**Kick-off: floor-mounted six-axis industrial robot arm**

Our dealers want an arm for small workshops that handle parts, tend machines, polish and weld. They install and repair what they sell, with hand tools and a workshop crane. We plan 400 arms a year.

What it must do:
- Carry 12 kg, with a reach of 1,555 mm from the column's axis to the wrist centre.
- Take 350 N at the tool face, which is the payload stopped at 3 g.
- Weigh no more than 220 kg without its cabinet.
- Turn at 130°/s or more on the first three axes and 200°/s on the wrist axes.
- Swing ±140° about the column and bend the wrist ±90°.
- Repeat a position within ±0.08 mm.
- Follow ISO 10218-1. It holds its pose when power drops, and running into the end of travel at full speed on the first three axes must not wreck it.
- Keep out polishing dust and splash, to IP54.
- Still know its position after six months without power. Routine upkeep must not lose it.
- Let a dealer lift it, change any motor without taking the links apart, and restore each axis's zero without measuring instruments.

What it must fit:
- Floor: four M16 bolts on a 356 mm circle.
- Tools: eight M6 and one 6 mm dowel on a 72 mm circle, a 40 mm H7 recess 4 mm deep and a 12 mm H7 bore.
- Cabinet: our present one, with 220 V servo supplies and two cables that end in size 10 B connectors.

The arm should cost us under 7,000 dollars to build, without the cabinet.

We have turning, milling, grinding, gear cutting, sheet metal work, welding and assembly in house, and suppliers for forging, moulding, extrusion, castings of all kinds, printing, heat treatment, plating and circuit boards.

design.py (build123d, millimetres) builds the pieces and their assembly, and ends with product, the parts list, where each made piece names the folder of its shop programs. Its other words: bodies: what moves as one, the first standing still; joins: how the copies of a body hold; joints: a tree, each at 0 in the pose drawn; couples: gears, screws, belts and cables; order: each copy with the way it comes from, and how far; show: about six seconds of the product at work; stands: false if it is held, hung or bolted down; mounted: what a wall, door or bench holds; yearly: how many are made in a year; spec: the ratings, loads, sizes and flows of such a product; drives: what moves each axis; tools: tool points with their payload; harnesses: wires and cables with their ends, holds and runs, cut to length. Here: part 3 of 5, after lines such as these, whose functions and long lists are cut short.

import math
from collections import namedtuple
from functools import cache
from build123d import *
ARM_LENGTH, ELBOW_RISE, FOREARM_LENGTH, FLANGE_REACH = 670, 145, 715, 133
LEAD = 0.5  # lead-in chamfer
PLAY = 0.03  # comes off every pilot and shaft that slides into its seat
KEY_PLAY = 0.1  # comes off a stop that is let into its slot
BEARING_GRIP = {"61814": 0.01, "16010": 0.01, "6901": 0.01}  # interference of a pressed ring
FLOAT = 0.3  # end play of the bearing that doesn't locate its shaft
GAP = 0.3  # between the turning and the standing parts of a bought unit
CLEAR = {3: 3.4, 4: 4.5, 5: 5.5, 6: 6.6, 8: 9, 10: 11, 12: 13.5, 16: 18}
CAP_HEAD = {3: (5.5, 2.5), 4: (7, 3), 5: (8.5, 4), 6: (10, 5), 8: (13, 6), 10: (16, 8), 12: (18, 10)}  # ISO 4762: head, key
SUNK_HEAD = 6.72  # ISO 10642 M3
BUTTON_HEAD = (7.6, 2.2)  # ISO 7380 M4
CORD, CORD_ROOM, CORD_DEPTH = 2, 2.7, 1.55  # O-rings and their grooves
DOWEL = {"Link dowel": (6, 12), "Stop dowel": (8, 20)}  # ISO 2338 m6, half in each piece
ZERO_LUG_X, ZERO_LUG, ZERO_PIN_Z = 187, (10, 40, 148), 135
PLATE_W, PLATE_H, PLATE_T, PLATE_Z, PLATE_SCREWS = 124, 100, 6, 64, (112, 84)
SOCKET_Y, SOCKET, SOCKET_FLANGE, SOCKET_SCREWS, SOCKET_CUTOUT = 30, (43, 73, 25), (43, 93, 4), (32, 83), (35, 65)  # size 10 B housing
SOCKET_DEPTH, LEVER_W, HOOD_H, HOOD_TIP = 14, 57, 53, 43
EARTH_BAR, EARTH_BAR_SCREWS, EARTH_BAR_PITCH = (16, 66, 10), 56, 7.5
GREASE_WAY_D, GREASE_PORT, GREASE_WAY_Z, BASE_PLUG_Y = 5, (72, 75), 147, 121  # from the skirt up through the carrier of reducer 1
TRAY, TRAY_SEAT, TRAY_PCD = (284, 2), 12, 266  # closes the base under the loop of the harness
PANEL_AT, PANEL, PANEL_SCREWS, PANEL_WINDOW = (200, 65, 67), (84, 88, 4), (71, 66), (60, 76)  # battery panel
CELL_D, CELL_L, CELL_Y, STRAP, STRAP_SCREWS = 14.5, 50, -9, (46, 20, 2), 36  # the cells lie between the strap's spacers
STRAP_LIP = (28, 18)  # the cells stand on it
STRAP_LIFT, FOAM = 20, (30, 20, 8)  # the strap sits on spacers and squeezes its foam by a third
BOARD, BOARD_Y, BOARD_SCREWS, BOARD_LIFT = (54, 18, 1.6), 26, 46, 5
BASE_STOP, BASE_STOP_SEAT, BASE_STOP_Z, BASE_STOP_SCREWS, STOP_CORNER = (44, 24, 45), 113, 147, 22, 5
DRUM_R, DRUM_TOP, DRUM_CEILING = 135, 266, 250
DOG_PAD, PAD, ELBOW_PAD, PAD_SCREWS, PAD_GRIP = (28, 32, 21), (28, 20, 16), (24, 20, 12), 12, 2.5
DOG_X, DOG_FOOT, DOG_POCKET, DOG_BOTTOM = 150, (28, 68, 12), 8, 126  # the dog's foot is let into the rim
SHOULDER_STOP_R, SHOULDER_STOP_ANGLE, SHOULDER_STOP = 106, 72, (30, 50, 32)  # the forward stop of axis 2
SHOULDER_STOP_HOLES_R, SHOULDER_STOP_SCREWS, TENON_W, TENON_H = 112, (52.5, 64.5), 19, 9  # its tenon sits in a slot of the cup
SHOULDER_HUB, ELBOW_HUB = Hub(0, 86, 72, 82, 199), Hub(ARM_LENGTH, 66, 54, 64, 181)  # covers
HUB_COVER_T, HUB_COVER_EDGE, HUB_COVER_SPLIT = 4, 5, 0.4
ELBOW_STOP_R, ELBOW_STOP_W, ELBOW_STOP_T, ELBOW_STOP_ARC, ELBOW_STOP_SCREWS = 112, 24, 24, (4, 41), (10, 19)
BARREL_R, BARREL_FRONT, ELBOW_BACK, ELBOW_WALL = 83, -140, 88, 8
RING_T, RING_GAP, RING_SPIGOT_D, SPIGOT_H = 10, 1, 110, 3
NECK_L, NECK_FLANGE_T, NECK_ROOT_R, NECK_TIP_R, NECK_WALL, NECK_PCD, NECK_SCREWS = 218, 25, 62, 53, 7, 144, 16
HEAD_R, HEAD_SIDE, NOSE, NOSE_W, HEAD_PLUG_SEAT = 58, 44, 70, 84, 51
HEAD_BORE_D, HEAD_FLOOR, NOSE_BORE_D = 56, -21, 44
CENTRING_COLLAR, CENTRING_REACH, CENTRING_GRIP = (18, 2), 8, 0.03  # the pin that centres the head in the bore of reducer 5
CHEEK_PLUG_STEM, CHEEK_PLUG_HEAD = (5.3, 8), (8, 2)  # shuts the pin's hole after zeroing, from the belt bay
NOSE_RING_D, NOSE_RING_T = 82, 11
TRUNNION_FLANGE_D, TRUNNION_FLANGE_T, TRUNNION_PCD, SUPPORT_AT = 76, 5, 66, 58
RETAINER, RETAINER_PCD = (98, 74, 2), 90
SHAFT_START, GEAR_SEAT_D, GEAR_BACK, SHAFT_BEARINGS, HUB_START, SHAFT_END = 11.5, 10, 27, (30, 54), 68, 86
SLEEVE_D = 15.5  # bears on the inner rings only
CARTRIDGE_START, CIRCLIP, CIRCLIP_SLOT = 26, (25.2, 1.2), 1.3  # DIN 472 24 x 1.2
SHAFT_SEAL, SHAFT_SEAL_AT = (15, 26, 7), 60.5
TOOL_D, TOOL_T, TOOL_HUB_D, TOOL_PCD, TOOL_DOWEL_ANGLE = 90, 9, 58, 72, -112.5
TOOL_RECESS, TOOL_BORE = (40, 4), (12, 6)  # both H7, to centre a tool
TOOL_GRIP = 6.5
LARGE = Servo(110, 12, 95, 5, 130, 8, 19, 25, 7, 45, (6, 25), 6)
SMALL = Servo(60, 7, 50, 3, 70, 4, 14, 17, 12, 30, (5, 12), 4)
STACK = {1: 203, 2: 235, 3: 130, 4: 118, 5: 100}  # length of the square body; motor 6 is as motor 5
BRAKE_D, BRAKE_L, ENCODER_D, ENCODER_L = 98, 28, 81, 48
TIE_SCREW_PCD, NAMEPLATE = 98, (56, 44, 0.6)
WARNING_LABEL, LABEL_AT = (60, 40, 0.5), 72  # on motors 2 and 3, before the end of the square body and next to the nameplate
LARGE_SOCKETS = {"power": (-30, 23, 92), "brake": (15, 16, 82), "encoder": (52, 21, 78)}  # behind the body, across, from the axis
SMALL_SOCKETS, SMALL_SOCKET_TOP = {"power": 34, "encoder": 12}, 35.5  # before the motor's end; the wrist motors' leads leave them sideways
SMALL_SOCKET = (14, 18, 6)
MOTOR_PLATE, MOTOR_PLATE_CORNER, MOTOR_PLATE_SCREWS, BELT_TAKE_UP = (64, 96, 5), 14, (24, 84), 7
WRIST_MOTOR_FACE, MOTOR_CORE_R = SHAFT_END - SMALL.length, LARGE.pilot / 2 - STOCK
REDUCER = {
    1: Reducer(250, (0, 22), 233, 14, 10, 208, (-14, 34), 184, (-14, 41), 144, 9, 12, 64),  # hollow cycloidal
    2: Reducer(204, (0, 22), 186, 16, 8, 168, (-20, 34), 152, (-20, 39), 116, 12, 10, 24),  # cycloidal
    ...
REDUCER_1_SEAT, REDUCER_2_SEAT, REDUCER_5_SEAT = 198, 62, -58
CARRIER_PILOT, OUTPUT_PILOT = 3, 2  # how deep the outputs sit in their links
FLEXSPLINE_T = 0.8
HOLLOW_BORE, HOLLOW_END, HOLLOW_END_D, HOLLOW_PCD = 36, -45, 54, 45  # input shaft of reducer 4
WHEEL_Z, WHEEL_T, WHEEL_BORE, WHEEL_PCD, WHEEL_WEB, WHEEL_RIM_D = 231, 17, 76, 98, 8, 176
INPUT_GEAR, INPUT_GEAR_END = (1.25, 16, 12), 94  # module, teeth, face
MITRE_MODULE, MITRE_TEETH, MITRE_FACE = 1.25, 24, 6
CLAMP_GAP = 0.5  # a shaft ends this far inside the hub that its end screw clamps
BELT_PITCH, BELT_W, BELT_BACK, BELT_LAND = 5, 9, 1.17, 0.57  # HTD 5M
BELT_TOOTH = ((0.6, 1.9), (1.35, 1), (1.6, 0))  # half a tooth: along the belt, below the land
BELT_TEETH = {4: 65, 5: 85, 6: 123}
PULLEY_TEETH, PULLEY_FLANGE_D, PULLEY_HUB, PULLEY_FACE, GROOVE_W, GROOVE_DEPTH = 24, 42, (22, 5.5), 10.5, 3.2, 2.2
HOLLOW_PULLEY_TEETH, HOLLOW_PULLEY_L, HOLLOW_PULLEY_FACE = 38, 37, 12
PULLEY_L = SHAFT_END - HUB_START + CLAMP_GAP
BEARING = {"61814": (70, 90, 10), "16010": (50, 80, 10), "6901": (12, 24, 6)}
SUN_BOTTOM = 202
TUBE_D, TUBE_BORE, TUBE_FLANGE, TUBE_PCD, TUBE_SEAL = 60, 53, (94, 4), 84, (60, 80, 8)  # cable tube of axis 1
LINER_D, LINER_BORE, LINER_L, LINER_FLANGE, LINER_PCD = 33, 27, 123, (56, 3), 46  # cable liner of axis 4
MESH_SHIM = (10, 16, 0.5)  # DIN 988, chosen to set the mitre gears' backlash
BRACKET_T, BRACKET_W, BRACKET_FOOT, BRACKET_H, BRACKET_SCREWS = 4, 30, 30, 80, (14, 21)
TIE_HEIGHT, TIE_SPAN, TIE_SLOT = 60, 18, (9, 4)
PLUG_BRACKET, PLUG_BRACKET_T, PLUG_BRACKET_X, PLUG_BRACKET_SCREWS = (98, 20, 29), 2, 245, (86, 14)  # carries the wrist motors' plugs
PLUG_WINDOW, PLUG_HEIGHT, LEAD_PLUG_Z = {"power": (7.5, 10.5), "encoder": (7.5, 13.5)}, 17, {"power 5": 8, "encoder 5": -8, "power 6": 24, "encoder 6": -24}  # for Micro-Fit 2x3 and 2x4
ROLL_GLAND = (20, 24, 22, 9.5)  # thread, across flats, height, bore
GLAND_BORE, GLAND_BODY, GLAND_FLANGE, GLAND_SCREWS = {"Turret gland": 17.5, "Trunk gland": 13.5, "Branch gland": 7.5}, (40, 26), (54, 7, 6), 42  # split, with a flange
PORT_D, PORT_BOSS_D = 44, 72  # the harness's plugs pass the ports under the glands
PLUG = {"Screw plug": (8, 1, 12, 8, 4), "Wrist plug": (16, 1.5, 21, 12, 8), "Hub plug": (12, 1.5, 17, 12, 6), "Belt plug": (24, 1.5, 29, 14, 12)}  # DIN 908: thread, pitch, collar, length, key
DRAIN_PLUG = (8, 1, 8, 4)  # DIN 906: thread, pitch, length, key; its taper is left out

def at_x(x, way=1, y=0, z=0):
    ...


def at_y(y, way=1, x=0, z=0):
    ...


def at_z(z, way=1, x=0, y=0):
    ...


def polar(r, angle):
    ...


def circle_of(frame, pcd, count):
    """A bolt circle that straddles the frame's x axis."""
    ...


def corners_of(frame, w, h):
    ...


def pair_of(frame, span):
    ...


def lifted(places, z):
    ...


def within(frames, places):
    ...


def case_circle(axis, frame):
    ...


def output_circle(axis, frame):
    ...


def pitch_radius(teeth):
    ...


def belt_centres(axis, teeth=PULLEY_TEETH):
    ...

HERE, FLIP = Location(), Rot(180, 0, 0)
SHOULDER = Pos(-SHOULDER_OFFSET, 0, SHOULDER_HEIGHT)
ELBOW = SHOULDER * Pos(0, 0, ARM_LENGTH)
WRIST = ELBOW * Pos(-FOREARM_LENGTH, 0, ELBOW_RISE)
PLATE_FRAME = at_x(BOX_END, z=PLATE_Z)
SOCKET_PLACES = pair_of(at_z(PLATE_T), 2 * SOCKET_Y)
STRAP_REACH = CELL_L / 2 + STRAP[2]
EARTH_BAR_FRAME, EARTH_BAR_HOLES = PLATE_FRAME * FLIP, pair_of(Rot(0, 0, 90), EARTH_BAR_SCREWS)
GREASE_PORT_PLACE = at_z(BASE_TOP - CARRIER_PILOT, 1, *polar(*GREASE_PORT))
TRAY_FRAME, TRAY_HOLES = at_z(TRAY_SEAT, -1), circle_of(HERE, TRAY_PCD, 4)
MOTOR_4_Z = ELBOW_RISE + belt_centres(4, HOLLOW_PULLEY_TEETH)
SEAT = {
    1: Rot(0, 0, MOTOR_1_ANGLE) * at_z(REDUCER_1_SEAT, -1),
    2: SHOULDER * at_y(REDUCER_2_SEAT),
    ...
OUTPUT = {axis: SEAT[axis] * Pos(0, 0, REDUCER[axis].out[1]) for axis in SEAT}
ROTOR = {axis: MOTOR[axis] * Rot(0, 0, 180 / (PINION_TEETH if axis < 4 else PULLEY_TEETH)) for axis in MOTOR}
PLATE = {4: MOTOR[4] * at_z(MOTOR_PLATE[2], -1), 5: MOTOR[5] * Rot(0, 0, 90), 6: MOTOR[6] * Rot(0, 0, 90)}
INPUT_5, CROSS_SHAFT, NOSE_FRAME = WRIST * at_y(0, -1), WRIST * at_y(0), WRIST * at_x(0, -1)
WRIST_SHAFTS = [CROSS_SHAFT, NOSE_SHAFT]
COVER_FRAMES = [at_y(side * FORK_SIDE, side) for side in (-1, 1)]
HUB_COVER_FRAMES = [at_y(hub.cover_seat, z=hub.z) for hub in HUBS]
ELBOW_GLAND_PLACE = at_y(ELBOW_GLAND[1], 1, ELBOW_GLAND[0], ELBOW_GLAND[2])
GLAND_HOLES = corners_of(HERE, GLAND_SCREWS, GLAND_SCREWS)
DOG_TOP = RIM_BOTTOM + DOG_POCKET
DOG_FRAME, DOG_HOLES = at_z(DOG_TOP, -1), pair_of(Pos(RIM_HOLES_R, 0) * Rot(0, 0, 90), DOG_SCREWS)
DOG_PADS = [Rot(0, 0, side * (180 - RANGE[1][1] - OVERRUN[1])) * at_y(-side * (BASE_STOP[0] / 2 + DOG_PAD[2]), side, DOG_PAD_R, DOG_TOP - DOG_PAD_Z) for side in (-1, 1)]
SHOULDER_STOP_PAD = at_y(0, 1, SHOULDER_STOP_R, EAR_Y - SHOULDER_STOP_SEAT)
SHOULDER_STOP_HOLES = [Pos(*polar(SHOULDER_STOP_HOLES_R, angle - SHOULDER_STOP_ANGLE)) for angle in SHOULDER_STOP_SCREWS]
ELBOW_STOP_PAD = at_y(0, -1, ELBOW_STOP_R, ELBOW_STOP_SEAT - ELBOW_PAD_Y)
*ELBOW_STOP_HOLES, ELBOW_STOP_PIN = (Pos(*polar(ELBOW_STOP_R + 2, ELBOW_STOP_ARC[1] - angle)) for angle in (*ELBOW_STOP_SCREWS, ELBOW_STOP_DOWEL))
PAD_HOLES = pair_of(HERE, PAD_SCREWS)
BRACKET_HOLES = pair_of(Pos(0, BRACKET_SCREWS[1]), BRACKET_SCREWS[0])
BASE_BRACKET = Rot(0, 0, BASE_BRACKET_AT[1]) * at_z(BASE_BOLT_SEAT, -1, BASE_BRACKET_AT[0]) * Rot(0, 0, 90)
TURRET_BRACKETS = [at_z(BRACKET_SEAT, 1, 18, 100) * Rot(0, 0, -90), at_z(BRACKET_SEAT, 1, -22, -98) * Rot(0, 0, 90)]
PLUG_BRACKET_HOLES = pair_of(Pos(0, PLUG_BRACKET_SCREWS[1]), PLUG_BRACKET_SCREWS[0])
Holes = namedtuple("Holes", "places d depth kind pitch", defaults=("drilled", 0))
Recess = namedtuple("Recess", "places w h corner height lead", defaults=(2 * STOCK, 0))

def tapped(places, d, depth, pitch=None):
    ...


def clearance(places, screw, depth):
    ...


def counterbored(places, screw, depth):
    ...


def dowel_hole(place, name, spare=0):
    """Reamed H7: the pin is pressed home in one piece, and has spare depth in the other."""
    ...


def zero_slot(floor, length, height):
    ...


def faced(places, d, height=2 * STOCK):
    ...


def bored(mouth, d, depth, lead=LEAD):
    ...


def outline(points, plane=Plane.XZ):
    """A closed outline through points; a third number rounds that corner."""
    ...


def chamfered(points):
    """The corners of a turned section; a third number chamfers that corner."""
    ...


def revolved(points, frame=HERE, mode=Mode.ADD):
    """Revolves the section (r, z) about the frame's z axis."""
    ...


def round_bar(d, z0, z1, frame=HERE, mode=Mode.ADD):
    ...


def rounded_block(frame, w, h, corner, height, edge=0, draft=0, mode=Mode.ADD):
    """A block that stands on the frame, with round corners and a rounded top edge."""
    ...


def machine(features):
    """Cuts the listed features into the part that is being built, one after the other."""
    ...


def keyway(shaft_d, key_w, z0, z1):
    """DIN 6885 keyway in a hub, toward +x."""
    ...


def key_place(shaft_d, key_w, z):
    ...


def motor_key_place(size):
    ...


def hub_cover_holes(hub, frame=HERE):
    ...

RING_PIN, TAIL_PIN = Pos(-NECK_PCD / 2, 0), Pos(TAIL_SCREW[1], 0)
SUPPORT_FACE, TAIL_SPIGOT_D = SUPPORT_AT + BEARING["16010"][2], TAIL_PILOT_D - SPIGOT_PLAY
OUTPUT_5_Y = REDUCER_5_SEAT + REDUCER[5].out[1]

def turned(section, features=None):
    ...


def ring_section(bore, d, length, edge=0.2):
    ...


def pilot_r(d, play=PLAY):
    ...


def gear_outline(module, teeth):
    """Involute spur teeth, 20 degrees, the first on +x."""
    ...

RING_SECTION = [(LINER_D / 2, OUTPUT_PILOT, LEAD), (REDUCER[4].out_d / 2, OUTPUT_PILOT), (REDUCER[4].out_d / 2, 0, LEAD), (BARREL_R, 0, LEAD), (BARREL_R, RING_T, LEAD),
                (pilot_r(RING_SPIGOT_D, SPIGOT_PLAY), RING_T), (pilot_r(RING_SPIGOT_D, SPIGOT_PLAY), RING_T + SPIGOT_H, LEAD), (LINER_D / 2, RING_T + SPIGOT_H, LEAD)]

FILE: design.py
RING_FEATURES = {
    "output screws": clearance(output_circle(4, at_z(RING_T + SPIGOT_H)), 5, RING_T + SPIGOT_H - OUTPUT_PILOT),
    "neck screws": tapped(circle_of(at_z(RING_T), NECK_PCD, NECK_SCREWS), 6, RING_T + 2),
    "liner screws": tapped(circle_of(at_z(RING_T + SPIGOT_H), LINER_PCD, 4), 3, 7),
    "neck dowel": dowel_hole(at_z(RING_T) * RING_PIN, "Link dowel"),
    "zero slot": zero_slot(at_x(BARREL_R - 3, z=RING_T / 2) * Rot(0, 0, 90), 18, 3),
}


def make_output_ring():
    return turned(RING_SECTION, RING_FEATURES)


LINER_SECTION = [(LINER_BORE / 2, -LINER_L, 1.5), (pilot_r(LINER_D), -LINER_L, 1), (pilot_r(LINER_D), 0), (LINER_FLANGE[0] / 2, 0, LEAD),
                 (LINER_FLANGE[0] / 2, LINER_FLANGE[1], LEAD), (LINER_BORE / 2, LINER_FLANGE[1], 2)]
LINER_FEATURES = {"screws": clearance(circle_of(at_z(LINER_FLANGE[1]), LINER_PCD, 4), 3, LINER_FLANGE[1])}


def make_cable_liner():
    return turned(LINER_SECTION, LINER_FEATURES)


def cartridge_bore(end):
    """Seats of a wrist shaft, from the far end back to the gear: its seal, the 6901 bearing that floats, and the one that locates it."""
    (_, d, width), (first, second) = BEARING["6901"], SHAFT_BEARINGS
    seal, free, tight, land = SHAFT_SEAL[1] / 2, d / 2, (d - BEARING_GRIP["6901"]) / 2, d / 2 - 1.5
    return [(seal, end, LEAD), (seal, SHAFT_SEAL_AT), (free, SHAFT_SEAL_AT, 0.3), (free, second - FLOAT), (land, second - FLOAT), (land, first + width), (tight, first + width),
            (tight, CARTRIDGE_START, LEAD)]


CIRCLIP_GROOVE = {"circlip groove": faced([at_z(SHAFT_BEARINGS[0] - CIRCLIP_SLOT)], CIRCLIP[0], CIRCLIP_SLOT)}
TRUNNION_BACK, JOURNAL_R = HEAD_SIDE + TRUNNION_FLANGE_T, (BEARING["16010"][0] + BEARING_GRIP["16010"]) / 2
TRUNNION_SECTION = [(pilot_r(HEAD_BORE_D), CARTRIDGE_START, 1), (pilot_r(HEAD_BORE_D), HEAD_SIDE), (TRUNNION_FLANGE_D / 2, HEAD_SIDE, LEAD), (TRUNNION_FLANGE_D / 2, TRUNNION_BACK, LEAD),
                    (HEAD_BORE_D / 2, TRUNNION_BACK), (HEAD_BORE_D / 2, SUPPORT_AT, LEAD), (JOURNAL_R, SUPPORT_AT), (JOURNAL_R, SUPPORT_FACE, 1),
                    *cartridge_bore(SUPPORT_FACE)]
TRUNNION_FEATURES = {**CIRCLIP_GROOVE, "screws": clearance(circle_of(at_z(TRUNNION_BACK), TRUNNION_PCD, 6), 4, TRUNNION_FLANGE_T)}


def make_trunnion():
    return turned(TRUNNION_SECTION, TRUNNION_FEATURES)


CENTRING_FRAME, CENTRING_SEAT = WRIST * at_y(HEAD_FLOOR, -1), HEAD_FLOOR - OUTPUT_5_Y - LEAD
CENTRING_R, CENTRING_END = (REDUCER[5].bore + CENTRING_GRIP) / 2, CENTRING_SEAT + CENTRING_REACH

CENTRING_SECTION = [(0, -CENTRING_COLLAR[1]), (CENTRING_COLLAR[0] / 2, -CENTRING_COLLAR[1], LEAD), (CENTRING_COLLAR[0] / 2, 0), (CENTRING_R, 0), (CENTRING_R, CENTRING_SEAT - 1),
                    (pilot_r(REDUCER[5].bore), CENTRING_SEAT), (pilot_r(REDUCER[5].bore), CENTRING_END, 1), (0, CENTRING_END)]


def make_centring_pin():
    return turned(CENTRING_SECTION)


NOSE_END = NOSE + NOSE_RING_T
NOSE_SECTION = [(pilot_r(NOSE_BORE_D), CARTRIDGE_START, 1), (pilot_r(NOSE_BORE_D), NOSE), (NOSE_RING_D / 2, NOSE, LEAD), (NOSE_RING_D / 2, NOSE_END, LEAD),
                (REDUCER[6].body_d / 2, NOSE_END, LEAD), (REDUCER[6].body_d / 2, NOSE_END - 4), *cartridge_bore(NOSE_END - 4)]
NOSE_FEATURES = {**CIRCLIP_GROOVE, "screws": clearance(case_circle(6, at_z(NOSE_END)), 4, NOSE_RING_T)}


def make_nose_ring():
    return turned(NOSE_SECTION, NOSE_FEATURES)


SHAFT_D, GEAR_SHOULDER = BEARING["6901"][0], GEAR_BACK + MESH_SHIM[2]
SHAFT_SECTION = [(0, SHAFT_START), (GEAR_SEAT_D / 2, SHAFT_START, LEAD), (GEAR_SEAT_D / 2, GEAR_SHOULDER), (SLEEVE_D / 2, GEAR_SHOULDER), (SLEEVE_D / 2, SHAFT_BEARINGS[0]),
                 (SHAFT_D / 2, SHAFT_BEARINGS[0]), (SHAFT_D / 2, SHAFT_END, LEAD), (0, SHAFT_END)]
GEAR_KEY, HUB_KEY = (3, 10), (4, 10)
GEAR_KEY_PLACE, HUB_KEY_PLACE = key_place(GEAR_SEAT_D, 3, (SHAFT_START + GEAR_BACK) / 2), key_place(SHAFT_D, 4, (HUB_START + SHAFT_END) / 2)
SHAFT_FEATURES = {
    "gear keyway": Recess([GEAR_KEY_PLACE], GEAR_KEY[1], GEAR_KEY[0], GEAR_KEY[0] / 2, 2),
    "hub keyway": Recess([HUB_KEY_PLACE], HUB_KEY[1], HUB_KEY[0], HUB_KEY[0] / 2, 3),
    "end screws": tapped([at_z(SHAFT_START, -1), at_z(SHAFT_END)], 4, 10),
}


def make_wrist_shaft():
    return turned(SHAFT_SECTION, SHAFT_FEATURES)


SLEEVE_AT, COLLAR_AT = (z + BEARING["6901"][2] for z in SHAFT_BEARINGS)
SLEEVE_SECTION = ring_section(SHAFT_D + 0.1, SLEEVE_D, SHAFT_BEARINGS[1] - SLEEVE_AT)
COLLAR_SECTION = ring_section(SHAFT_D + PLAY, SHAFT_SEAL[0], HUB_START - COLLAR_AT, 0.3)  # hardened and ground: the shaft seal runs on it


def make_bearing_sleeve():
    return turned(SLEEVE_SECTION)


def make_bearing_collar():
    return turned(COLLAR_SECTION)


TOOL_FRAME = OUTPUT[6]
TOOL_FACE = FLANGE_REACH - NOSE_END - REDUCER[6].out[1]
TOOL_FLOOR = TOOL_FACE - TOOL_RECESS[1]
TOOL_SECTION = [(0, 0), (REDUCER[6].out_d / 2, 0), (REDUCER[6].out_d / 2, -OUTPUT_PILOT, LEAD), (TOOL_HUB_D / 2, -OUTPUT_PILOT, LEAD), (TOOL_HUB_D / 2, TOOL_FACE - TOOL_T),
                (TOOL_D / 2, TOOL_FACE - TOOL_T, 1), (TOOL_D / 2, TOOL_FACE, 1), (TOOL_RECESS[0] / 2, TOOL_FACE, LEAD), (TOOL_RECESS[0] / 2, TOOL_FLOOR), (0, TOOL_FLOOR)]
TOOL_FEATURES = {
    "output screws": clearance(output_circle(6, at_z(TOOL_FLOOR)), 4, TOOL_FLOOR),
    "screw seats": counterbored(output_circle(6, at_z(TOOL_FLOOR)), 4, TOOL_FLOOR - TOOL_GRIP),
    "tool screws": tapped(circle_of(at_z(TOOL_FACE) * Rot(0, 0, TOOL_DOWEL_ANGLE), TOOL_PCD, 8), 6, TOOL_T + 2),
    "tool dowel": Holes([at_z(TOOL_FACE, 1, *polar(TOOL_PCD / 2, TOOL_DOWEL_ANGLE))], 6, TOOL_T + 1, "reamed"),  # for an ISO 2338 pin, 6 H7
    "centre bore": Holes([at_z(TOOL_FLOOR)], *TOOL_BORE, "reamed"),
    "zero slot": zero_slot(at_y(TOOL_D / 2 - 3, z=TOOL_FACE - TOOL_T) * Rot(0, 0, 90), 12, 3),
}


def make_tool_flange():
    return turned(TOOL_SECTION, TOOL_FEATURES)


# ================================================================ stops
def arc_stop_features(holes, pad, thickness, sunk):
    return {"screws": clearance(lifted(holes, thickness), 8, thickness), "screw seats": counterbored(lifted(holes, thickness), 8, sunk), "pad screws": tapped(within([pad], PAD_HOLES), 4, 7)}


def pad_features(size):
    return {"screws": clearance(lifted(PAD_HOLES, size[2]), 4, size[2]), "screw seats": counterbored(lifted(PAD_HOLES, size[2]), 4, size[2] - PAD_GRIP)}


BASE_STOP_FEATURES = {
    "screws": clearance(pair_of(at_z(BASE_STOP[2]), BASE_STOP_SCREWS), 10, BASE_STOP[2]),
    "screw seats": counterbored(pair_of(at_z(BASE_STOP[2]), BASE_STOP_SCREWS), 10, 11),
}
DOG_END = DOG_X + DOG_FOOT[0] / 2
DOG_FEATURES = {
    "screws": tapped(lifted(DOG_HOLES, DOG_FOOT[2]), 10, DOG_FOOT[2] + 3),
    "pad screws": tapped(within(DOG_PADS, PAD_HOLES), 4, 7),
    "zero pin hole": Holes([at_x(DOG_END, z=DOG_TOP - ZERO_PIN_Z)], 8, 12, "reamed"),  # in line with the hole in the base's lug at the zero of axis 1
}
SHOULDER_STOP_FEATURES = arc_stop_features(SHOULDER_STOP_HOLES, SHOULDER_STOP_PAD, SHOULDER_STOP[2], 8)
ELBOW_STOP_FEATURES = {**arc_stop_features(ELBOW_STOP_HOLES, ELBOW_STOP_PAD, ELBOW_STOP_T, 6), "dowel": dowel_hole(ELBOW_STOP_PIN * FLIP, "Stop dowel", 1)}
DOG_PAD_FEATURES, PAD_FEATURES, ELBOW_PAD_FEATURES = pad_features(DOG_PAD), pad_features(PAD), pad_features(ELBOW_PAD)


def make_base_stop():
    with BuildPart() as stop:
        rounded_block(HERE, BASE_STOP[0] - KEY_PLAY, BASE_STOP[1], STOP_CORNER, BASE_STOP[2])
        machine(BASE_STOP_FEATURES)
    return stop.part


def make_stop_dog():
    """A foot, and a wedge whose flanks meet the base stop squarely."""
    inner, outer = ((DOG_PADS[1] * Pos(side * DOG_PAD[0] / 2, 0)).position for side in (-1, 1))
    flank = [(inner.X, inner.Y), (outer.X, outer.Y), (DOG_END, outer.Y - 1)]
    with BuildPart() as dog:
        rounded_block(Pos(DOG_X, 0), DOG_FOOT[0], DOG_FOOT[1] - KEY_PLAY, STOP_CORNER, DOG_FOOT[2])
        extrude(outline([(x, -y) for x, y in flank] + flank[::-1], Plane.XY), DOG_TOP - DOG_BOTTOM, dir=(0, 0, 1))
        machine(DOG_FEATURES)
    return dog.part


def make_shoulder_stop():
    """A piece of a ring with parallel ends, so that the slot's wall takes the pad's thrust squarely."""
    width, length, height = SHOULDER_STOP
    r = SHOULDER_STOP_R + width / 2
    with BuildPart() as stop:
        revolved([(r - TENON_W, 0), (r, 0), (r, height), (r - width, height), (r - width, TENON_H), (r - TENON_W, TENON_H)])
        with Locations((0, -length, 0)):
            Box(r + 1, length, height, align=Align.MIN, mode=Mode.INTERSECT)
        machine(SHOULDER_STOP_FEATURES)
    return stop.part


def make_elbow_stop():
    with BuildPart() as stop:
        with BuildSketch(Plane.XZ):
            with Locations((ELBOW_STOP_R, ELBOW_STOP_T / 2)):
                Rectangle(ELBOW_STOP_W, ELBOW_STOP_T)
        revolve(axis=Axis.Z, revolution_arc=ELBOW_STOP_ARC[1] - ELBOW_STOP_ARC[0])
        machine(ELBOW_STOP_FEATURES)
    return stop.part


def buffer(size):
    with BuildPart() as pad:
        rounded_block(HERE, *size[:2], 2, size[2])
        machine(pad_features(size))
    return pad.part


def make_dog_pad():
    return buffer(DOG_PAD)


def make_buffer_pad():
    return buffer(PAD)


def make_elbow_pad():
    return buffer(ELBOW_PAD)


# ================================================================ sheet pieces
def bolt_holes(places, d):
    with Locations(*places):
        Circle(d / 2, mode=Mode.SUBTRACT)


def plate(blank, thickness, features=None):
    with BuildPart() as piece:
        extrude(blank, thickness, dir=(0, 0, 1))
        machine(features or {})
    return piece.part


Angle = namedtuple("Angle", "foot leg width t")  # two flats, each drawn from the outside corner along y, and the bend between them


def angle_flat(width, length, t):
    """One flat of a bent angle, from the end of its bend."""
    return outline([(-width / 2, 2 * t), (width / 2, 2 * t), (width / 2, length, 3), (-width / 2, length, 3)], Plane.XY)


def bent(angle):
    """Bent square, with an inside radius of one thickness."""
    foot, leg, width, t = angle
    with BuildPart() as piece:
        with BuildSketch(Plane.YZ):
            with Locations((2 * t, 2 * t)):
                Circle(2 * t)
                Circle(t, mode=Mode.SUBTRACT)
                Rectangle(3 * t, 3 * t, align=Align.MAX, mode=Mode.INTERSECT)
        extrude(amount=width / 2, both=True)
        extrude(foot, t, dir=(0, 0, 1))
        extrude(Plane.XZ * leg, t, dir=(0, 1, 0))
    return piece.part


CONNECTOR_PLATE_FEATURES = {
    "socket screws": tapped(within(SOCKET_PLACES, corners_of(HERE, *SOCKET_SCREWS)), 4, PLATE_T + 2),
    "earth bar screws": tapped(lifted(EARTH_BAR_HOLES, PLATE_T), 4, PLATE_T + 2),
}


def connector_plate_blank():
    with BuildSketch() as blank:
        RectangleRounded(PLATE_W, PLATE_H, 4)
        with Locations(*pair_of(HERE, 2 * SOCKET_Y)):
            RectangleRounded(*SOCKET_CUTOUT, 3, mode=Mode.SUBTRACT)
        bolt_holes(corners_of(HERE, *PLATE_SCREWS), CLEAR[4])
    return blank.sketch


def make_connector_plate():
    return plate(connector_plate_blank(), PLATE_T, CONNECTOR_PLATE_FEATURES)


PANEL_FEATURES = {
    "strap screws": tapped(pair_of(FLIP * Pos(0, CELL_Y), STRAP_SCREWS), 3, PANEL[2] + 1),
    "board screws": tapped(pair_of(FLIP * Pos(0, BOARD_Y), BOARD_SCREWS), 3, PANEL[2] + 1),
}


def battery_panel_blank():
    with BuildSketch() as blank:
        RectangleRounded(*PANEL[:2], 5)
        bolt_holes(corners_of(HERE, *PANEL_SCREWS), CLEAR[4])
    return blank.sketch


def make_battery_panel():
    return plate(battery_panel_blank(), PANEL[2], PANEL_FEATURES)


def cable_tray_blank():
    with BuildSketch() as blank:
        Circle(TRAY[0] / 2)
        bolt_holes(TRAY_HOLES, CLEAR[4])
    return blank.sketch


def make_cable_tray():
    return plate(cable_tray_blank(), TRAY[1])


def battery_strap_flats():
    width, height = STRAP_LIP
    with BuildSketch() as foot:
        add(angle_flat(width, STRAP_REACH, STRAP[2]))
        with Locations((0, STRAP_REACH)):
            RectangleRounded(*STRAP[:2], 3)
        bolt_holes(pair_of(Pos(0, STRAP_REACH), STRAP_SCREWS), CLEAR[3])
    return Angle(foot.sketch, angle_flat(width, height, STRAP[2]), width, STRAP[2])


def make_battery_strap():
    return bent(battery_strap_flats())


def make_battery_board():
    with BuildSketch() as blank:
        Rectangle(*BOARD[:2])
        bolt_holes(pair_of(HERE, BOARD_SCREWS), 3.2)
    return plate(blank.sketch, BOARD[2])


HUB_COVER_FEATURES = {"gland screws": tapped(lifted(GLAND_HOLES[:2], HUB_COVER_T), 4, HUB_COVER_T + 2)}


def hub_cover_blank(hub):
    """One of the two halves that close a hub round the harness."""
    with BuildSketch() as blank:
        Circle(hub.cover_r)
        Circle(PORT_D / 2, mode=Mode.SUBTRACT)
        bolt_holes(hub_cover_holes(hub), CLEAR[4])
        split(bisect_by=Plane(at_y(HUB_COVER_SPLIT / 2)))
    return blank.sketch


def make_shoulder_cap():
    return plate(hub_cover_blank(SHOULDER_HUB), HUB_COVER_T, HUB_COVER_FEATURES)


def make_elbow_cap():
    return plate(hub_cover_blank(ELBOW_HUB), HUB_COVER_T, HUB_COVER_FEATURES)


MOTOR_PLATE_FEATURES = {"motor screws": tapped(circle_of(at_z(MOTOR_PLATE[2]), SMALL.pcd, 4), 4, MOTOR_PLATE[2] + 2)}
TONGUE, TONGUE_W = MOTOR_4_Z - ELBOW_RISE, 32  # holds the harness on axis 4
ROLL_PLATE_FEATURES = {**MOTOR_PLATE_FEATURES, "gland": tapped([at_z(MOTOR_PLATE[2], 1, TONGUE)], ROLL_GLAND[0], MOTOR_PLATE[2] + 3, 1.5)}


def motor_plate_blank(tongue=0):
    with BuildSketch() as blank:
        RectangleRounded(*MOTOR_PLATE[:2], MOTOR_PLATE_CORNER)
        if tongue:
            SlotCenterPoint((tongue / 2, 0), (tongue, 0), TONGUE_W)
        Circle(SMALL.pilot / 2 + 0.15, mode=Mode.SUBTRACT)
        with Locations(*corners_of(HERE, *MOTOR_PLATE_SCREWS)):  # slots that tension the belt
            SlotCenterToCenter(2 * BELT_TAKE_UP, CLEAR[4], mode=Mode.SUBTRACT)
    return blank.sketch


def make_wrist_motor_plate():
    return plate(motor_plate_blank(), MOTOR_PLATE[2], MOTOR_PLATE_FEATURES)


def make_roll_motor_plate():
    return plate(motor_plate_blank(TONGUE), MOTOR_PLATE[2], ROLL_PLATE_FEATURES)


def retainer_blank():
    with BuildSketch() as blank:
        Circle(RETAINER[0] / 2)
        Circle(RETAINER[1] / 2, mode=Mode.SUBTRACT)
        bolt_holes(circle_of(HERE, RETAINER_PCD, 4), CLEAR[3])
    return blank.sketch


def make_bearing_retainer():
    return plate(retainer_blank(), RETAINER[2])


def cable_bracket_flats():
    with BuildSketch() as foot:
        add(angle_flat(BRACKET_W, BRACKET_FOOT, BRACKET_T))
        bolt_holes(BRACKET_HOLES, CLEAR[5])
    with BuildSketch() as leg:
        add(angle_flat(BRACKET_W, BRACKET_H, BRACKET_T))
        with Locations(*pair_of(Pos(0, TIE_HEIGHT) * Rot(0, 0, 90), TIE_SPAN)):  # slots for the tie
            SlotOverall(*TIE_SLOT, rotation=90, mode=Mode.SUBTRACT)
    return Angle(foot.sketch, leg.sketch, BRACKET_W, BRACKET_T)


def make_cable_bracket():
    return bent(cable_bracket_flats())


def plug_bracket_flats():
    width, length, height = PLUG_BRACKET
    with BuildSketch() as foot:
        add(angle_flat(width, length, PLUG_BRACKET_T))
        bolt_holes(PLUG_BRACKET_HOLES, CLEAR[4])
    with BuildSketch() as leg:
        add(angle_flat(width, height, PLUG_BRACKET_T))
        for name, z in LEAD_PLUG_Z.items():  # the plugs' panel ears latch in these windows
            with Locations((z, PLUG_HEIGHT)):
                RectangleRounded(*PLUG_WINDOW[name.split()[0]], 0.5, mode=Mode.SUBTRACT)
    return Angle(foot.sketch, leg.sketch, width, PLUG_BRACKET_T)


def make_plug_bracket():
    return bent(plug_bracket_flats())


# ================================================================ belt drives and mitre gears
def toothed_rim(teeth, z0, length):
    """HTD 5M pulley teeth, with a groove on +x."""
    r = pitch_radius(teeth) - BELT_LAND
    with BuildSketch(Plane.XY.offset(z0), mode=Mode.PRIVATE) as rim:
        Circle(r)
        with PolarLocations(r, teeth):
            SlotOverall(2 * GROOVE_DEPTH, GROOVE_W, mode=Mode.SUBTRACT)
    extrude(rim.sketch, length, dir=(0, 0, 1))


HOLLOW_PULLEY_R, HOLLOW_PULLEY_NECK = pitch_radius(HOLLOW_PULLEY_TEETH) - BELT_LAND, HOLLOW_PULLEY_L - HOLLOW_PULLEY_FACE
HOLLOW_PULLEY_FEATURES = {"screws": clearance(circle_of(at_z(HOLLOW_PULLEY_L), HOLLOW_PCD, 6), 4, HOLLOW_PULLEY_L + 1)}


def hollow_pulley_section(rim_r):
    hub_r, skirt_r = HOLLOW_END_D / 2 - 0.5, HOLLOW_END_D / 2 + 2.5
    return [(HOLLOW_BORE / 2, 0, LEAD), (HOLLOW_END_D / 2, 0), (HOLLOW_END_D / 2, -SPIGOT_H, LEAD), (skirt_r, -SPIGOT_H, LEAD), (skirt_r, HOLLOW_PULLEY_NECK - 3),
            (hub_r, HOLLOW_PULLEY_NECK - 3), (hub_r, HOLLOW_PULLEY_NECK), (rim_r, HOLLOW_PULLEY_NECK), (rim_r, HOLLOW_PULLEY_L), (HOLLOW_BORE / 2, HOLLOW_PULLEY_L, LEAD)]


def make_hollow_pulley():
    with BuildPart() as pulley:
        toothed_rim(HOLLOW_PULLEY_TEETH, HOLLOW_PULLEY_NECK, HOLLOW_PULLEY_FACE)
        Hole(HOLLOW_PCD / 2)
        revolved(chamfered(hollow_pulley_section(HOLLOW_END_D / 2)))
        machine(HOLLOW_PULLEY_FEATURES)
    return pulley.part


def flanged_pulley(bore, key_w):
    flange = (PULLEY_L - PULLEY_HUB[1] - PULLEY_FACE) / 2
    with BuildPart() as pulley:
        round_bar(PULLEY_HUB[0], 0, PULLEY_HUB[1])
        round_bar(PULLEY_FLANGE_D, PULLEY_HUB[1], PULLEY_HUB[1] + flange)
        toothed_rim(PULLEY_TEETH, PULLEY_HUB[1] + flange, PULLEY_FACE)
        round_bar(PULLEY_FLANGE_D, PULLEY_L - flange, PULLEY_L)
        Hole(bore / 2)
        keyway(bore, key_w, 0, PULLEY_L)
    return pulley.part


def make_pulley():
    return flanged_pulley(SMALL.shaft, SMALL.key[0])


def make_cross_shaft_pulley():
    return flanged_pulley(SHAFT_D, HUB_KEY[0])


def make_belt(axis, teeth=PULLEY_TEETH):
    """Round the driven pulley at the origin and the motor's on +x."""
    r1, r2, centres = pitch_radius(teeth), pitch_radius(PULLEY_TEETH), belt_centres(axis, teeth)
    leave = math.degrees(math.acos((r1 - r2) / centres))
    wrap, run = r1 * math.radians(180 - leave), centres * math.sin(math.radians(leave))

    def spot(s, out):
        if s < wrap:
            return Vector(*polar(r1 + out, 180 - math.degrees(s / r1)))
        if s < wrap + run:
            return Vector(*polar(r1 + out, leave)) + Vector(*polar(s - wrap, leave - 90))
        return Vector(centres, 0) + Vector(*polar(r2 + out, leave - math.degrees((s - wrap - run) / r2)))

    tooth = [(-u, depth) for u, depth in BELT_TOOTH[::-1]] + list(BELT_TOOTH)
    half_length = BELT_TEETH[axis] * BELT_PITCH / 2
    upper = [spot(k * BELT_PITCH + u, -BELT_LAND - depth) for k in range(BELT_TEETH[axis]) for u, depth in tooth if 0 < k * BELT_PITCH + u < half_length]
    a, b = spot(wrap, BELT_BACK), spot(wrap + run, BELT_BACK)
    with BuildPart() as belt:
        with BuildLine() as back:
            Line(a, b)
            ThreePointArc(b, (centres + r2 + BELT_BACK, 0), (b.X, -b.Y))
            Line((b.X, -b.Y), (a.X, -a.Y))
            ThreePointArc((a.X, -a.Y), (-r1 - BELT_BACK, 0), a)
        extrude(Face(back.wire(), [Wire.make_polygon(upper + [Vector(p.X, -p.Y) for p in upper[::-1]])]), BELT_W, dir=(0, 0, 1))
    return belt.part


def make_mitre_gear():
    """Its cone's apex is the origin."""
    r = MITRE_MODULE * MITRE_TEETH / 2
    toe, root = 1 - MITRE_FACE / (r * math.sqrt(2)), 1.25 * MITRE_MODULE / math.sqrt(2)
    flank = [(-1.7, 0.98), (-0.6, 0.92), (0, 0.75), (0.5, 0.56), (1, 0.32)]  # above the pitch cone and half the thickness, in modules
    with BuildPart() as tooth:
        for share in (1, toe):
            with BuildSketch(Plane((r * share, 0, r * share), (1, 0, -1), (1, 0, 1))):
                size = share * MITRE_MODULE
                Polygon(*[(u * size, -v * size) for u, v in flank], *[(u * size, v * size) for u, v in flank[::-1]], align=None)
        loft(ruled=True)
    with BuildPart() as gear:
        front = SHAFT_START - CLAMP_GAP
        revolved(chamfered([(GEAR_SEAT_D / 2, front), (front * (r - root) / (r + root), front), ((r - root) * 1.02, (r + root) * 1.02), (r - 4, r + 4),
                            (r - 4, GEAR_BACK, LEAD), (GEAR_SEAT_D / 2, GEAR_BACK, LEAD)]))
        with PolarLocations(0, MITRE_TEETH):
            add(tooth.part)
        keyway(GEAR_SEAT_D, GEAR_KEY[0], front, GEAR_BACK)
    return gear.part


# ================================================================ servo motors: z from the flange along the shaft
# Bought units: windings, bearings, brake and encoder are drawn as one case round one rotor
def servo(axis):
    return LARGE if axis < 4 else SMALL


def rotor_steps(axis):
    """Diameter and rear end of each step: journal, magnets, journal, brake disc, shaft, encoder disc."""
    stack = STACK[axis]
    if axis < 4:
        return [(25, 28), (58, stack - 24), (20, stack + 10), (76, stack + 16), (10, stack + 50), (48, stack + 53)]
    return [(17, 14), (28, stack - 52), (10, stack - 36), (42, stack - 32), (8, stack - 12), (32, stack - 10)]


def motor_socket(axis, kind):
    if axis < 4:
        behind, _, reach = LARGE_SOCKETS[kind]
        return at_x(reach, z=-STACK[axis] - behind)
    return at_x(SMALL_SOCKET_TOP, z=SMALL_SOCKETS[kind] - STACK[min(axis, 5)])


def make_motor_case(axis):
    size, stack = servo(axis), STACK[axis]
    notch = size.frame - size.pcd / math.sqrt(2) + 2.2 * size.screw
    with BuildPart() as case:
        rounded_block(FLIP, size.frame, size.frame, size.screw, stack)
        for place in corners_of(at_z(-size.flange, -1), size.frame, size.frame):  # corner flutes for the screws
            rounded_block(place, notch, notch, size.screw, stack, mode=Mode.SUBTRACT)
        revolved(chamfered([(0, 0), (pilot_r(size.pilot), 0), (pilot_r(size.pilot), size.pilot_h, LEAD), (0, size.pilot_h)]))
        machine({"screws": clearance(circle_of(HERE, size.pcd, 4), size.screw, size.flange)})
        for z in (2.2 * size.flange, stack - 0.42 * size.frame):  # joints of the end shields
            with BuildSketch(Plane.XY.offset(-z)):
                Rectangle(size.frame + 2, size.frame + 2)
                Rectangle(size.frame - 1, size.frame - 1, mode=Mode.SUBTRACT)
            extrude(amount=0.8, mode=Mode.SUBTRACT)
        if size is LARGE:
            end = stack + BRAKE_L + ENCODER_L
            revolved([(0, stack), (BRAKE_D / 2, stack), (BRAKE_D / 2, stack + BRAKE_L, 2), (ENCODER_D / 2, stack + BRAKE_L), (ENCODER_D / 2, end, 6), (0, end)], FLIP)
            for place in circle_of(at_z(-end, -1), ENCODER_D - 24, 4):  # sunk screws of the encoder's cap
                revolved([(2.8, -3), (3.8, -3), (3.8, 0), (0, 0), (0, -2), (1.2, -2), (1.2, -0.5), (2.8, -0.5)], place, Mode.SUBTRACT)
            for place in circle_of(at_z(-stack, -1), TIE_SCREW_PCD, 4):  # tie screws, in notches of the brake's housing
                round_bar(11, 0, BRAKE_L + 1, place, Mode.SUBTRACT)
                add(make_cap_screw(5, 10).moved(place))
            rounded_block(at_x(-size.frame / 2, -1, z=NAMEPLATE[1] / 2 + 1 - stack), *NAMEPLATE[:2], 2, NAMEPLATE[2])
            for kind, (_, d, reach) in LARGE_SOCKETS.items():
                rounded_block(motor_socket(axis, kind) * Pos(0, 0, 30 - reach), d + 6, d + 6, 4, reach - 52, 1)
                revolved(chamfered([(0, -23), (d / 2, -23), (d / 2, 0, 1), (0, 0)]), motor_socket(axis, kind))
        else:
            for kind in SMALL_SOCKETS:
                rounded_block(motor_socket(axis, kind) * FLIP, *SMALL_SOCKET[:2], 1, SMALL_SOCKET[2])
        start = -size.pilot_h
        for d, end in rotor_steps(axis):
            round_bar(d + (0.1 if start < 0 else 2 * GAP), GAP - start, -GAP - end, mode=Mode.SUBTRACT)
            start = end
    return case.part


def keyed_shaft(size, z=0):
    """A servo's shaft end, with collar, keyway and end thread."""
    revolved(chamfered([(0, 0), (size.collar / 2, 0), (size.collar / 2, size.shoulder), (size.shaft / 2, size.shoulder), (size.shaft / 2, size.length, LEAD), (0, size.length)]), Pos(0, 0, z))
    rounded_block(Pos(0, 0, z) * motor_key_place(size), size.key[1], size.key[0], size.key[0] / 2, size.key[0], mode=Mode.SUBTRACT)
    machine(shaft_thread(size, z))


def shaft_thread(size, z=0):
    return {"end screw": tapped([at_z(z + size.length)], size.end_screw, 2.5 * size.end_screw)}


def make_motor_rotor(axis):
    with BuildPart() as rotor:
        keyed_shaft(servo(axis))
        start = 0
        for d, end in rotor_steps(axis):
            round_bar(d, -start, -end)
            start = end
    return rotor.part


# ================================================================ reducers
# Bought units: their discs, cranks, teeth and rollers are drawn as plain rings, and their bolts on one even circle
OUTPUT_RINGS = {1: (66, 164), 2: (95, 132), 3: (62, 100)}  # O-rings in the carriers' faces, inside and outside the bolts
PORT_RING = 8  # round the grease port of reducer 1


def output_threads(axis):
    unit = REDUCER[axis]
    threads = {"link screws": tapped(output_circle(axis, at_z(unit.out[1])), unit.out_screw, 2.5 * unit.out_screw)}
    if axis == 1:
        threads["tube screws"] = tapped(circle_of(at_z(unit.out[1]), TUBE_PCD, 4), 4, 10)
    return threads


def make_reducer_case(axis):
    unit = REDUCER[axis]
    (f0, f1), (b0, b1), r, race = unit.flange, unit.body, pilot_r(unit.body_d), unit.out_d / 2 + 0.05
    inside = [(race, b0)] if axis < 4 else [(race, unit.out[0] - GAP), (unit.bore / 2, unit.out[0] - GAP), (unit.bore / 2, b0)]
    with BuildPart() as case:
        revolved(chamfered([(r, b0, LEAD), (r, f0), (unit.flange_d / 2, f0, LEAD), (unit.flange_d / 2, f1, LEAD), (r, f1), (r, b1, LEAD), (race, b1), *inside]))
        machine({"screws": clearance(case_circle(axis, at_z(f1)), unit.screw, f1 - f0)})
        for z in race_heights(axis):
            revolved([(race - 1, z - 4), (race + 3, z), (race - 1, z + 4)], mode=Mode.SUBTRACT)
        for d, z0, z1 in wave_steps(axis):
            round_bar(d + 2 * GAP, z0 - GAP, z1 + GAP, mode=Mode.SUBTRACT)
        if axis > 4:
            d, z0, _ = wave_steps(axis)[-1]
            round_bar(d + 4 * GAP + 2 * FLEXSPLINE_T, z0 - GAP, unit.out[0], mode=Mode.SUBTRACT)
    return case.part


def race_heights(axis):
    """Where the main bearings run: two rows in a cycloidal unit, crossed rollers in a strain wave unit."""
    unit = REDUCER[axis]
    return (unit.body[0] + 8, unit.body[1] - 8) if axis < 4 else ((unit.out[0] + unit.body[1]) / 2,)


def wave_steps(axis):
    """Diameter, start and end of a wave generator's shaft and cam."""
    hub = HUB_START - NOSE_END
    return {4: [(44, HOLLOW_END, 24), (80, -22, -8)], 5: [(SMALL.collar, -9, 0), (50, -5, 3)], 6: [(PULLEY_HUB[0], hub, 0), (42, -1, hub + PULLEY_L)]}.get(axis, [])


def ring_groove(bore, face):
    revolved([(bore / 2, 0), (bore / 2, -CORD_DEPTH), (bore / 2 + CORD_ROOM, -CORD_DEPTH), (bore / 2 + CORD_ROOM, 0)], face, Mode.SUBTRACT)


def make_reducer_output(axis):
    unit = REDUCER[axis]
    (z0, z1), r = unit.out, unit.out_d / 2
    with BuildPart() as output:
        revolved(chamfered([(unit.bore / 2, z0, LEAD), (r, z0, LEAD), (r, z1, LEAD), (unit.bore / 2, z1, LEAD)]))
        for z in race_heights(axis):
            revolved([(r - 1, z - 4), (r + 3, z), (r - 1, z + 4)])
        for d in OUTPUT_RINGS.get(axis, ()):
            ring_groove(d, at_z(z1))
        if axis > 4:  # the flexspline's cup round the cam
            d, rim, _ = wave_steps(axis)[-1]
            revolved([(d / 2 + GAP, rim), (d / 2 + GAP + FLEXSPLINE_T, rim), (d / 2 + GAP + FLEXSPLINE_T, z0), (d / 2 + GAP, z0)])
        if axis == 1:  # H7 seat of the centre gear's lower bearing, and the grease port
            machine({"bearing seat": bored(at_z(z0, -1), BEARING["61814"][1], REDUCER_1_SEAT - SUN_BOTTOM - z0)})
            round_bar(BEARING["61814"][1] - 8, z0, REDUCER_1_SEAT - SUN_BOTTOM + 1, mode=Mode.SUBTRACT)
            port = SEAT[1].inverse() * GREASE_PORT_PLACE * FLIP
            round_bar(GREASE_WAY_D, z0 - z1, 0, port, Mode.SUBTRACT)
            ring_groove(PORT_RING, port)
        machine(output_threads(axis))
    return output.part


SUN_THREADS = {"wheel screws": tapped(circle_of(HERE, WHEEL_PCD, 6), 5, 8)}

def make_sun_sleeve():
    """The input of reducer 1, with a k5 seat for a 61814 bearing at each end; the centre gear sits on z = 0."""
    bore, seat, width = TUBE_D / 2 + 1.5, (BEARING["61814"][0] + BEARING_GRIP["61814"]) / 2, BEARING["61814"][2]
    low, high, pilot = SUN_BOTTOM - WHEEL_Z, DRUM_CEILING - WHEEL_Z, pilot_r(WHEEL_BORE)
    with BuildPart() as sun:
        revolved(chamfered([(bore, low), (seat, low, LEAD), (seat, low + width), (pilot, low + width), (pilot, -8), (WHEEL_PCD / 2 + 7, -8), (WHEEL_PCD / 2 + 7, 0), (pilot, 0),
                            (pilot, high, LEAD), (seat, high), (seat, high + width, LEAD), (bore, high + width)]))
        machine(SUN_THREADS)
    return sun.part


def make_input_gear():
    """Comes with reducers 2 and 3; z from the motor's flange."""
    module, teeth, face = INPUT_GEAR
    floor, neck = LARGE.length + CLAMP_GAP, INPUT_GEAR_END - face
    with BuildPart() as gear:
        extrude(Pos(0, 0, neck) * gear_outline(module, teeth), face, dir=(0, 0, 1))
        revolved(chamfered([(LARGE.shaft / 2, LARGE.shoulder, LEAD), (16, LARGE.shoulder, LEAD), (16, floor + 4, 1), (8, floor + 4), (8, neck), (0, neck), (0, floor), (LARGE.shaft / 2, floor)]))
        round_bar(CLEAR[6], 0, INPUT_GEAR_END, mode=Mode.SUBTRACT)
        keyway(LARGE.shaft, LARGE.key[0], LARGE.shoulder, floor - 3)
    return gear.part


INPUT_5_AT = WRIST_MOTOR_FACE + REDUCER_5_SEAT
WAVE_THREADS = {4: {"pulley screws": tapped(circle_of(at_z(HOLLOW_END, -1), HOLLOW_PCD, 6), 4, 9)}, 5: shaft_thread(SMALL, INPUT_5_AT), 6: {}}


def make_wave_generator(axis):
    with BuildPart() as wave:
        for d, z0, z1 in wave_steps(axis):
            round_bar(d, z0, z1, FLIP if axis == 5 else HERE)
        if axis == 4:
            revolved(chamfered([(0, HOLLOW_END), (pilot_r(HOLLOW_END_D), HOLLOW_END, LEAD), (pilot_r(HOLLOW_END_D), REDUCER[4].body[0] - 0.5), (0, REDUCER[4].body[0] - 0.5)]))
            Hole(HOLLOW_BORE / 2)
            machine(WAVE_THREADS[4])
        elif axis == 5:
            keyed_shaft(SMALL, INPUT_5_AT)
        else:
            Hole(SHAFT_D / 2)
            keyway(SHAFT_D, HUB_KEY[0], -NOSE, NOSE)
    return wave.part


# ================================================================ standard parts
def hex_socket(across_flats, top, depth):
    with BuildSketch(Plane.XY.offset(top), mode=Mode.PRIVATE) as key:
        RegularPolygon(across_flats / 2, 6, major_radius=False)
    extrude(key.sketch, -depth, mode=Mode.SUBTRACT)


def make_cap_screw(d, length):
    head, key = CAP_HEAD[d]
    with BuildPart() as screw:
        revolved(chamfered([(0, -length), (d / 2, -length, min(0.12 * d, 0.6)), (d / 2, 0), (head / 2, 0), (head / 2, d, 0.1 * d), (0, d)]))
        hex_socket(key, d, 0.55 * d)
    return screw.part


def make_sunk_screw(d, length):
    with BuildPart() as screw:
        revolved(chamfered([(0, -length), (d / 2, -length, 0.3), (d / 2, (d - SUNK_HEAD) / 2), (SUNK_HEAD / 2, 0), (0, 0)]))
        hex_socket(2, 0, 1.3)
    return screw.part


def make_button_screw(d, length):
    head, height = BUTTON_HEAD
    with BuildPart() as screw:
        with BuildSketch(Plane.XZ):
            with BuildLine():
                shank = Polyline((1.55, height), (0, height), (0, -length), (d / 2 - LEAD, -length), (d / 2, LEAD - length), (d / 2, 0), (head / 2, 0), (head / 2, 0.3))
                RadiusArc(shank @ 0, shank @ 1, head / 2 + 0.5)
            make_face()
        revolve(axis=Axis.Z)
        hex_socket(2.5, height, 1.3)
    return screw.part


def make_dowel(name):
    d, length = DOWEL[name]
    return turned([(0, 0), (d / 2, 0, d / 10), (d / 2, length, d / 10), (0, length)])


def make_circlip():
    r, width, gap = CIRCLIP[0] / 2, 2.6, 5.2
    with BuildSketch() as blank:
        Circle(r)
        with Locations((0, -0.2 * width)):
            Circle(r - 0.8 * width, mode=Mode.SUBTRACT)
        eyes = [Pos(*polar(r - 2.4, side * 27 - 90)) for side in (-1, 1)]
        with Locations(*eyes):
            Circle(2)
        Rectangle(gap, 2 * r, align=(Align.CENTER, Align.MAX), mode=Mode.SUBTRACT)
        bolt_holes(eyes, 2)
    return plate(blank.sketch, CIRCLIP[1])


def make_ring(bore, d, length):
    with BuildPart() as ring:
        round_bar(d, 0, length)
        Hole(bore / 2)
    return ring.part


def make_key(width, length):
    with BuildPart() as key:
        rounded_block(HERE, length, width, width / 2, width)
    return key.part


def make_bearing_ring(name, outer):
    """The balls run in a deep groove and hold the rings together; their row is drawn as one with the inner ring"""
    bore, d, width = BEARING[name]
    land, ball = bore + 0.32 * (d - bore), 0.27 * (d - bore)
    with BuildPart() as ring:
        revolved(chamfered(ring_section(land + 2 * GAP, d, width, 0.3) if outer else ring_section(bore, land, width, 0.3)))
        with Locations((0, 0, width / 2)):
            Torus((bore + d) / 4, ball / 2 + (GAP if outer else 0), mode=Mode.SUBTRACT if outer else Mode.ADD)
    return ring.part


def make_o_ring(bore):
    with BuildPart() as ring:
        Torus((bore + CORD) / 2, CORD / 2)
    return ring.part


def make_lip_seal(bore, d, w):
    r, out, wall = bore / 2, d / 2, 0.14 * (d - bore)
    return turned([(out, 0, wall / 4), (out, w, wall / 4), (out - wall, w), (out - wall, 2.2), (r + wall, 2.2), (r + wall, w - 0.4), (r + 0.6 * wall, w - 0.4), (r - 0.2, w - 2),
                   (r - 0.2, w - 2.6), (r + 0.5 * wall, 2.2), (r + 0.6 * wall, 0)])


def make_screw_plug(name):
    d, _, collar, length, key = PLUG[name]
    with BuildPart() as plug:
        revolved(chamfered([(0, -length), (d / 2, -length, LEAD), (d / 2, 0), (collar / 2, 0), (collar / 2, 3, LEAD), (0, 3)]))
        hex_socket(key, 3, 5)
    return plug.part


def make_drain_plug():
    d, _, length, key = DRAIN_PLUG
    with BuildPart() as plug:
        revolved(chamfered([(0, -length), (d / 2, -length, LEAD), (d / 2, 0, LEAD), (0, 0)]))
        hex_socket(key, 0, 4)
    return plug.part


def make_cheek_plug():
    (d, length), (head, height) = CHEEK_PLUG_STEM, CHEEK_PLUG_HEAD
    with BuildPart() as plug:
        revolved(chamfered([(0, -length), (d / 2, -length, LEAD), (d / 2, 0), (head / 2, 0), (head / 2, height, LEAD), (0, height)]))
    return plug.part


def make_split_gland(name):
    side, corner, thickness = GLAND_FLANGE
    with BuildPart() as gland:
        rounded_block(HERE, side, side, corner, thickness)
        revolved([(0, 0), (GLAND_BODY[0] / 2, 0), (GLAND_BODY[0] / 2, GLAND_BODY[1], 3), (0, GLAND_BODY[1])])
        Hole(GLAND_BORE[name] / 2)
        machine({"screws": clearance(lifted(GLAND_HOLES, thickness), 4, thickness)})
    return gland.part


def make_roll_gland():
    d, flats, height, bore = ROLL_GLAND
    with BuildPart() as gland:
        revolved([(0, -7), (d / 2, -7), (d / 2, height, 3), (0, height)])
        for z, thickness in ((0, 5), (8, height - 13)):  # body and cap nut
            with BuildSketch(Plane.XY.offset(z)):
                RegularPolygon(flats / 2, 6, major_radius=False)
            extrude(amount=thickness)
        Hole(bore / 2)
    return gland.part


def make_cell():
    return turned([(0, 0), (CELL_D / 2, 0, LEAD), (CELL_D / 2, CELL_L, LEAD), (0, CELL_L)])


def make_cell_foam():
    with BuildPart() as foam:
        rounded_block(HERE, *FOAM[:2], 1, FOAM[2])
    return foam.part


def make_warning_label():
    with BuildPart() as label:
        rounded_block(HERE, *WARNING_LABEL[:2], 2, WARNING_LABEL[2])
    return label.part


def make_connector_socket():
    w, h, height = SOCKET
    with BuildPart() as socket:
        rounded_block(HERE, *SOCKET_FLANGE[:2], 4, SOCKET_FLANGE[2])
        rounded_block(HERE, w - 3, h, 5, height)
        rounded_block(FLIP, SOCKET_CUTOUT[0] - 1, SOCKET_CUTOUT[1] - 1, 3, SOCKET_DEPTH)  # contact insert
        machine({"screws": clearance(corners_of(at_z(SOCKET_FLANGE[2]), *SOCKET_SCREWS), 4, SOCKET_FLANGE[2])})
        for side in (-1, 1):  # locking levers
            lever = [(side * 14, 9, 3), (side * 26, 9, 3), (side * (h / 2 + 1), height - 6, 2), (side * (h / 2 + 1), height - 0.5), (side * 14, height - 0.5)]
            extrude(outline(lever, Plane.YZ), LEVER_W / 2, both=True)
    return socket.part


EARTH_WAYS = [Pos(side * EARTH_BAR[0] / 4, (row - 2.5) * EARTH_BAR_PITCH, EARTH_BAR[2]) for side in (-1, 1) for row in range(6)]


def make_earth_bar():
    """Its clamping screws are left out"""
    with BuildPart() as bar:
        rounded_block(HERE, *EARTH_BAR[:2], 1, EARTH_BAR[2])
        machine({"screws": clearance(lifted(EARTH_BAR_HOLES, EARTH_BAR[2]), 4, EARTH_BAR[2]), "ways": Holes(EARTH_WAYS, 4, 8, "flat")})
    return bar.part


def make_connector_hood():
    w, h, _ = SOCKET
    with BuildPart() as hood:
        extrude(outline([(-h / 2, 0), (h / 2, 0), (h / 2, 16, 20), (HOOD_TIP / 2, HOOD_H, 4), (-HOOD_TIP / 2, HOOD_H, 4), (-h / 2, 16, 20)], Plane.YZ), w / 2, both=True)
        fillet([edge for edge in hood.edges() if abs(edge.center().X) > 1 and edge.center().Z > 1], 3)
        round_bar(25, HOOD_H - 12, HOOD_H, mode=Mode.SUBTRACT)  # M25 entry for the cabinet's cable
    return hood.part


# ================================================================ screws and small parts, by where they go
def shaft_tip(frame, z=SMALL.length):
    return frame * Pos(0, 0, z + CLAMP_GAP)


def seated(frame, feature):
    """The floors of a piece's counterbores."""
    return lifted(within([frame], feature.places), -feature.depth)


BRACKETS = [BASE_BRACKET, *TURRET_BRACKETS]
CAP_FRAMES = within([SHOULDER], HUB_COVER_FRAMES)
CAP_HALVES = [[frame, frame * Rot(0, 0, 180)] for frame in CAP_FRAMES]
SIDE_COVERS = within([WRIST], COVER_FRAMES)
SOCKETS = within([PLATE_FRAME], SOCKET_PLACES)
PULLEY_SHAFTS = [ROTOR[4], ROTOR[5], ROTOR[6], INPUT_5 * Pos(0, 0, WRIST_MOTOR_FACE)]
HUB_WASHERS = [*map(shaft_tip, PULLEY_SHAFTS), *(shaft_tip(shaft, SHAFT_END) for shaft in WRIST_SHAFTS)]
GEAR_WASHERS = within(WRIST_SHAFTS, [at_z(SHAFT_START - CLAMP_GAP, -1)])
OUTPUT_WASHERS = output_circle(5, WRIST * at_y(HEAD_FLOOR))
SLOT_WASHERS = {axis: corners_of(PLATE[axis] * Pos(0, 0, MOTOR_PLATE[2]), *MOTOR_PLATE_SCREWS) for axis in PLATE}
SHAFT_BEARING_PLACES = within(WRIST_SHAFTS, [Pos(0, 0, z) for z in SHAFT_BEARINGS])
CENTRE_BEARING_PLACES = [Pos(0, 0, SUN_BOTTOM), Pos(0, 0, DRUM_CEILING)]
TRUNK_GLANDS = [*lifted(CAP_FRAMES, HUB_COVER_T), ELBOW * ELBOW_GLAND_PLACE]
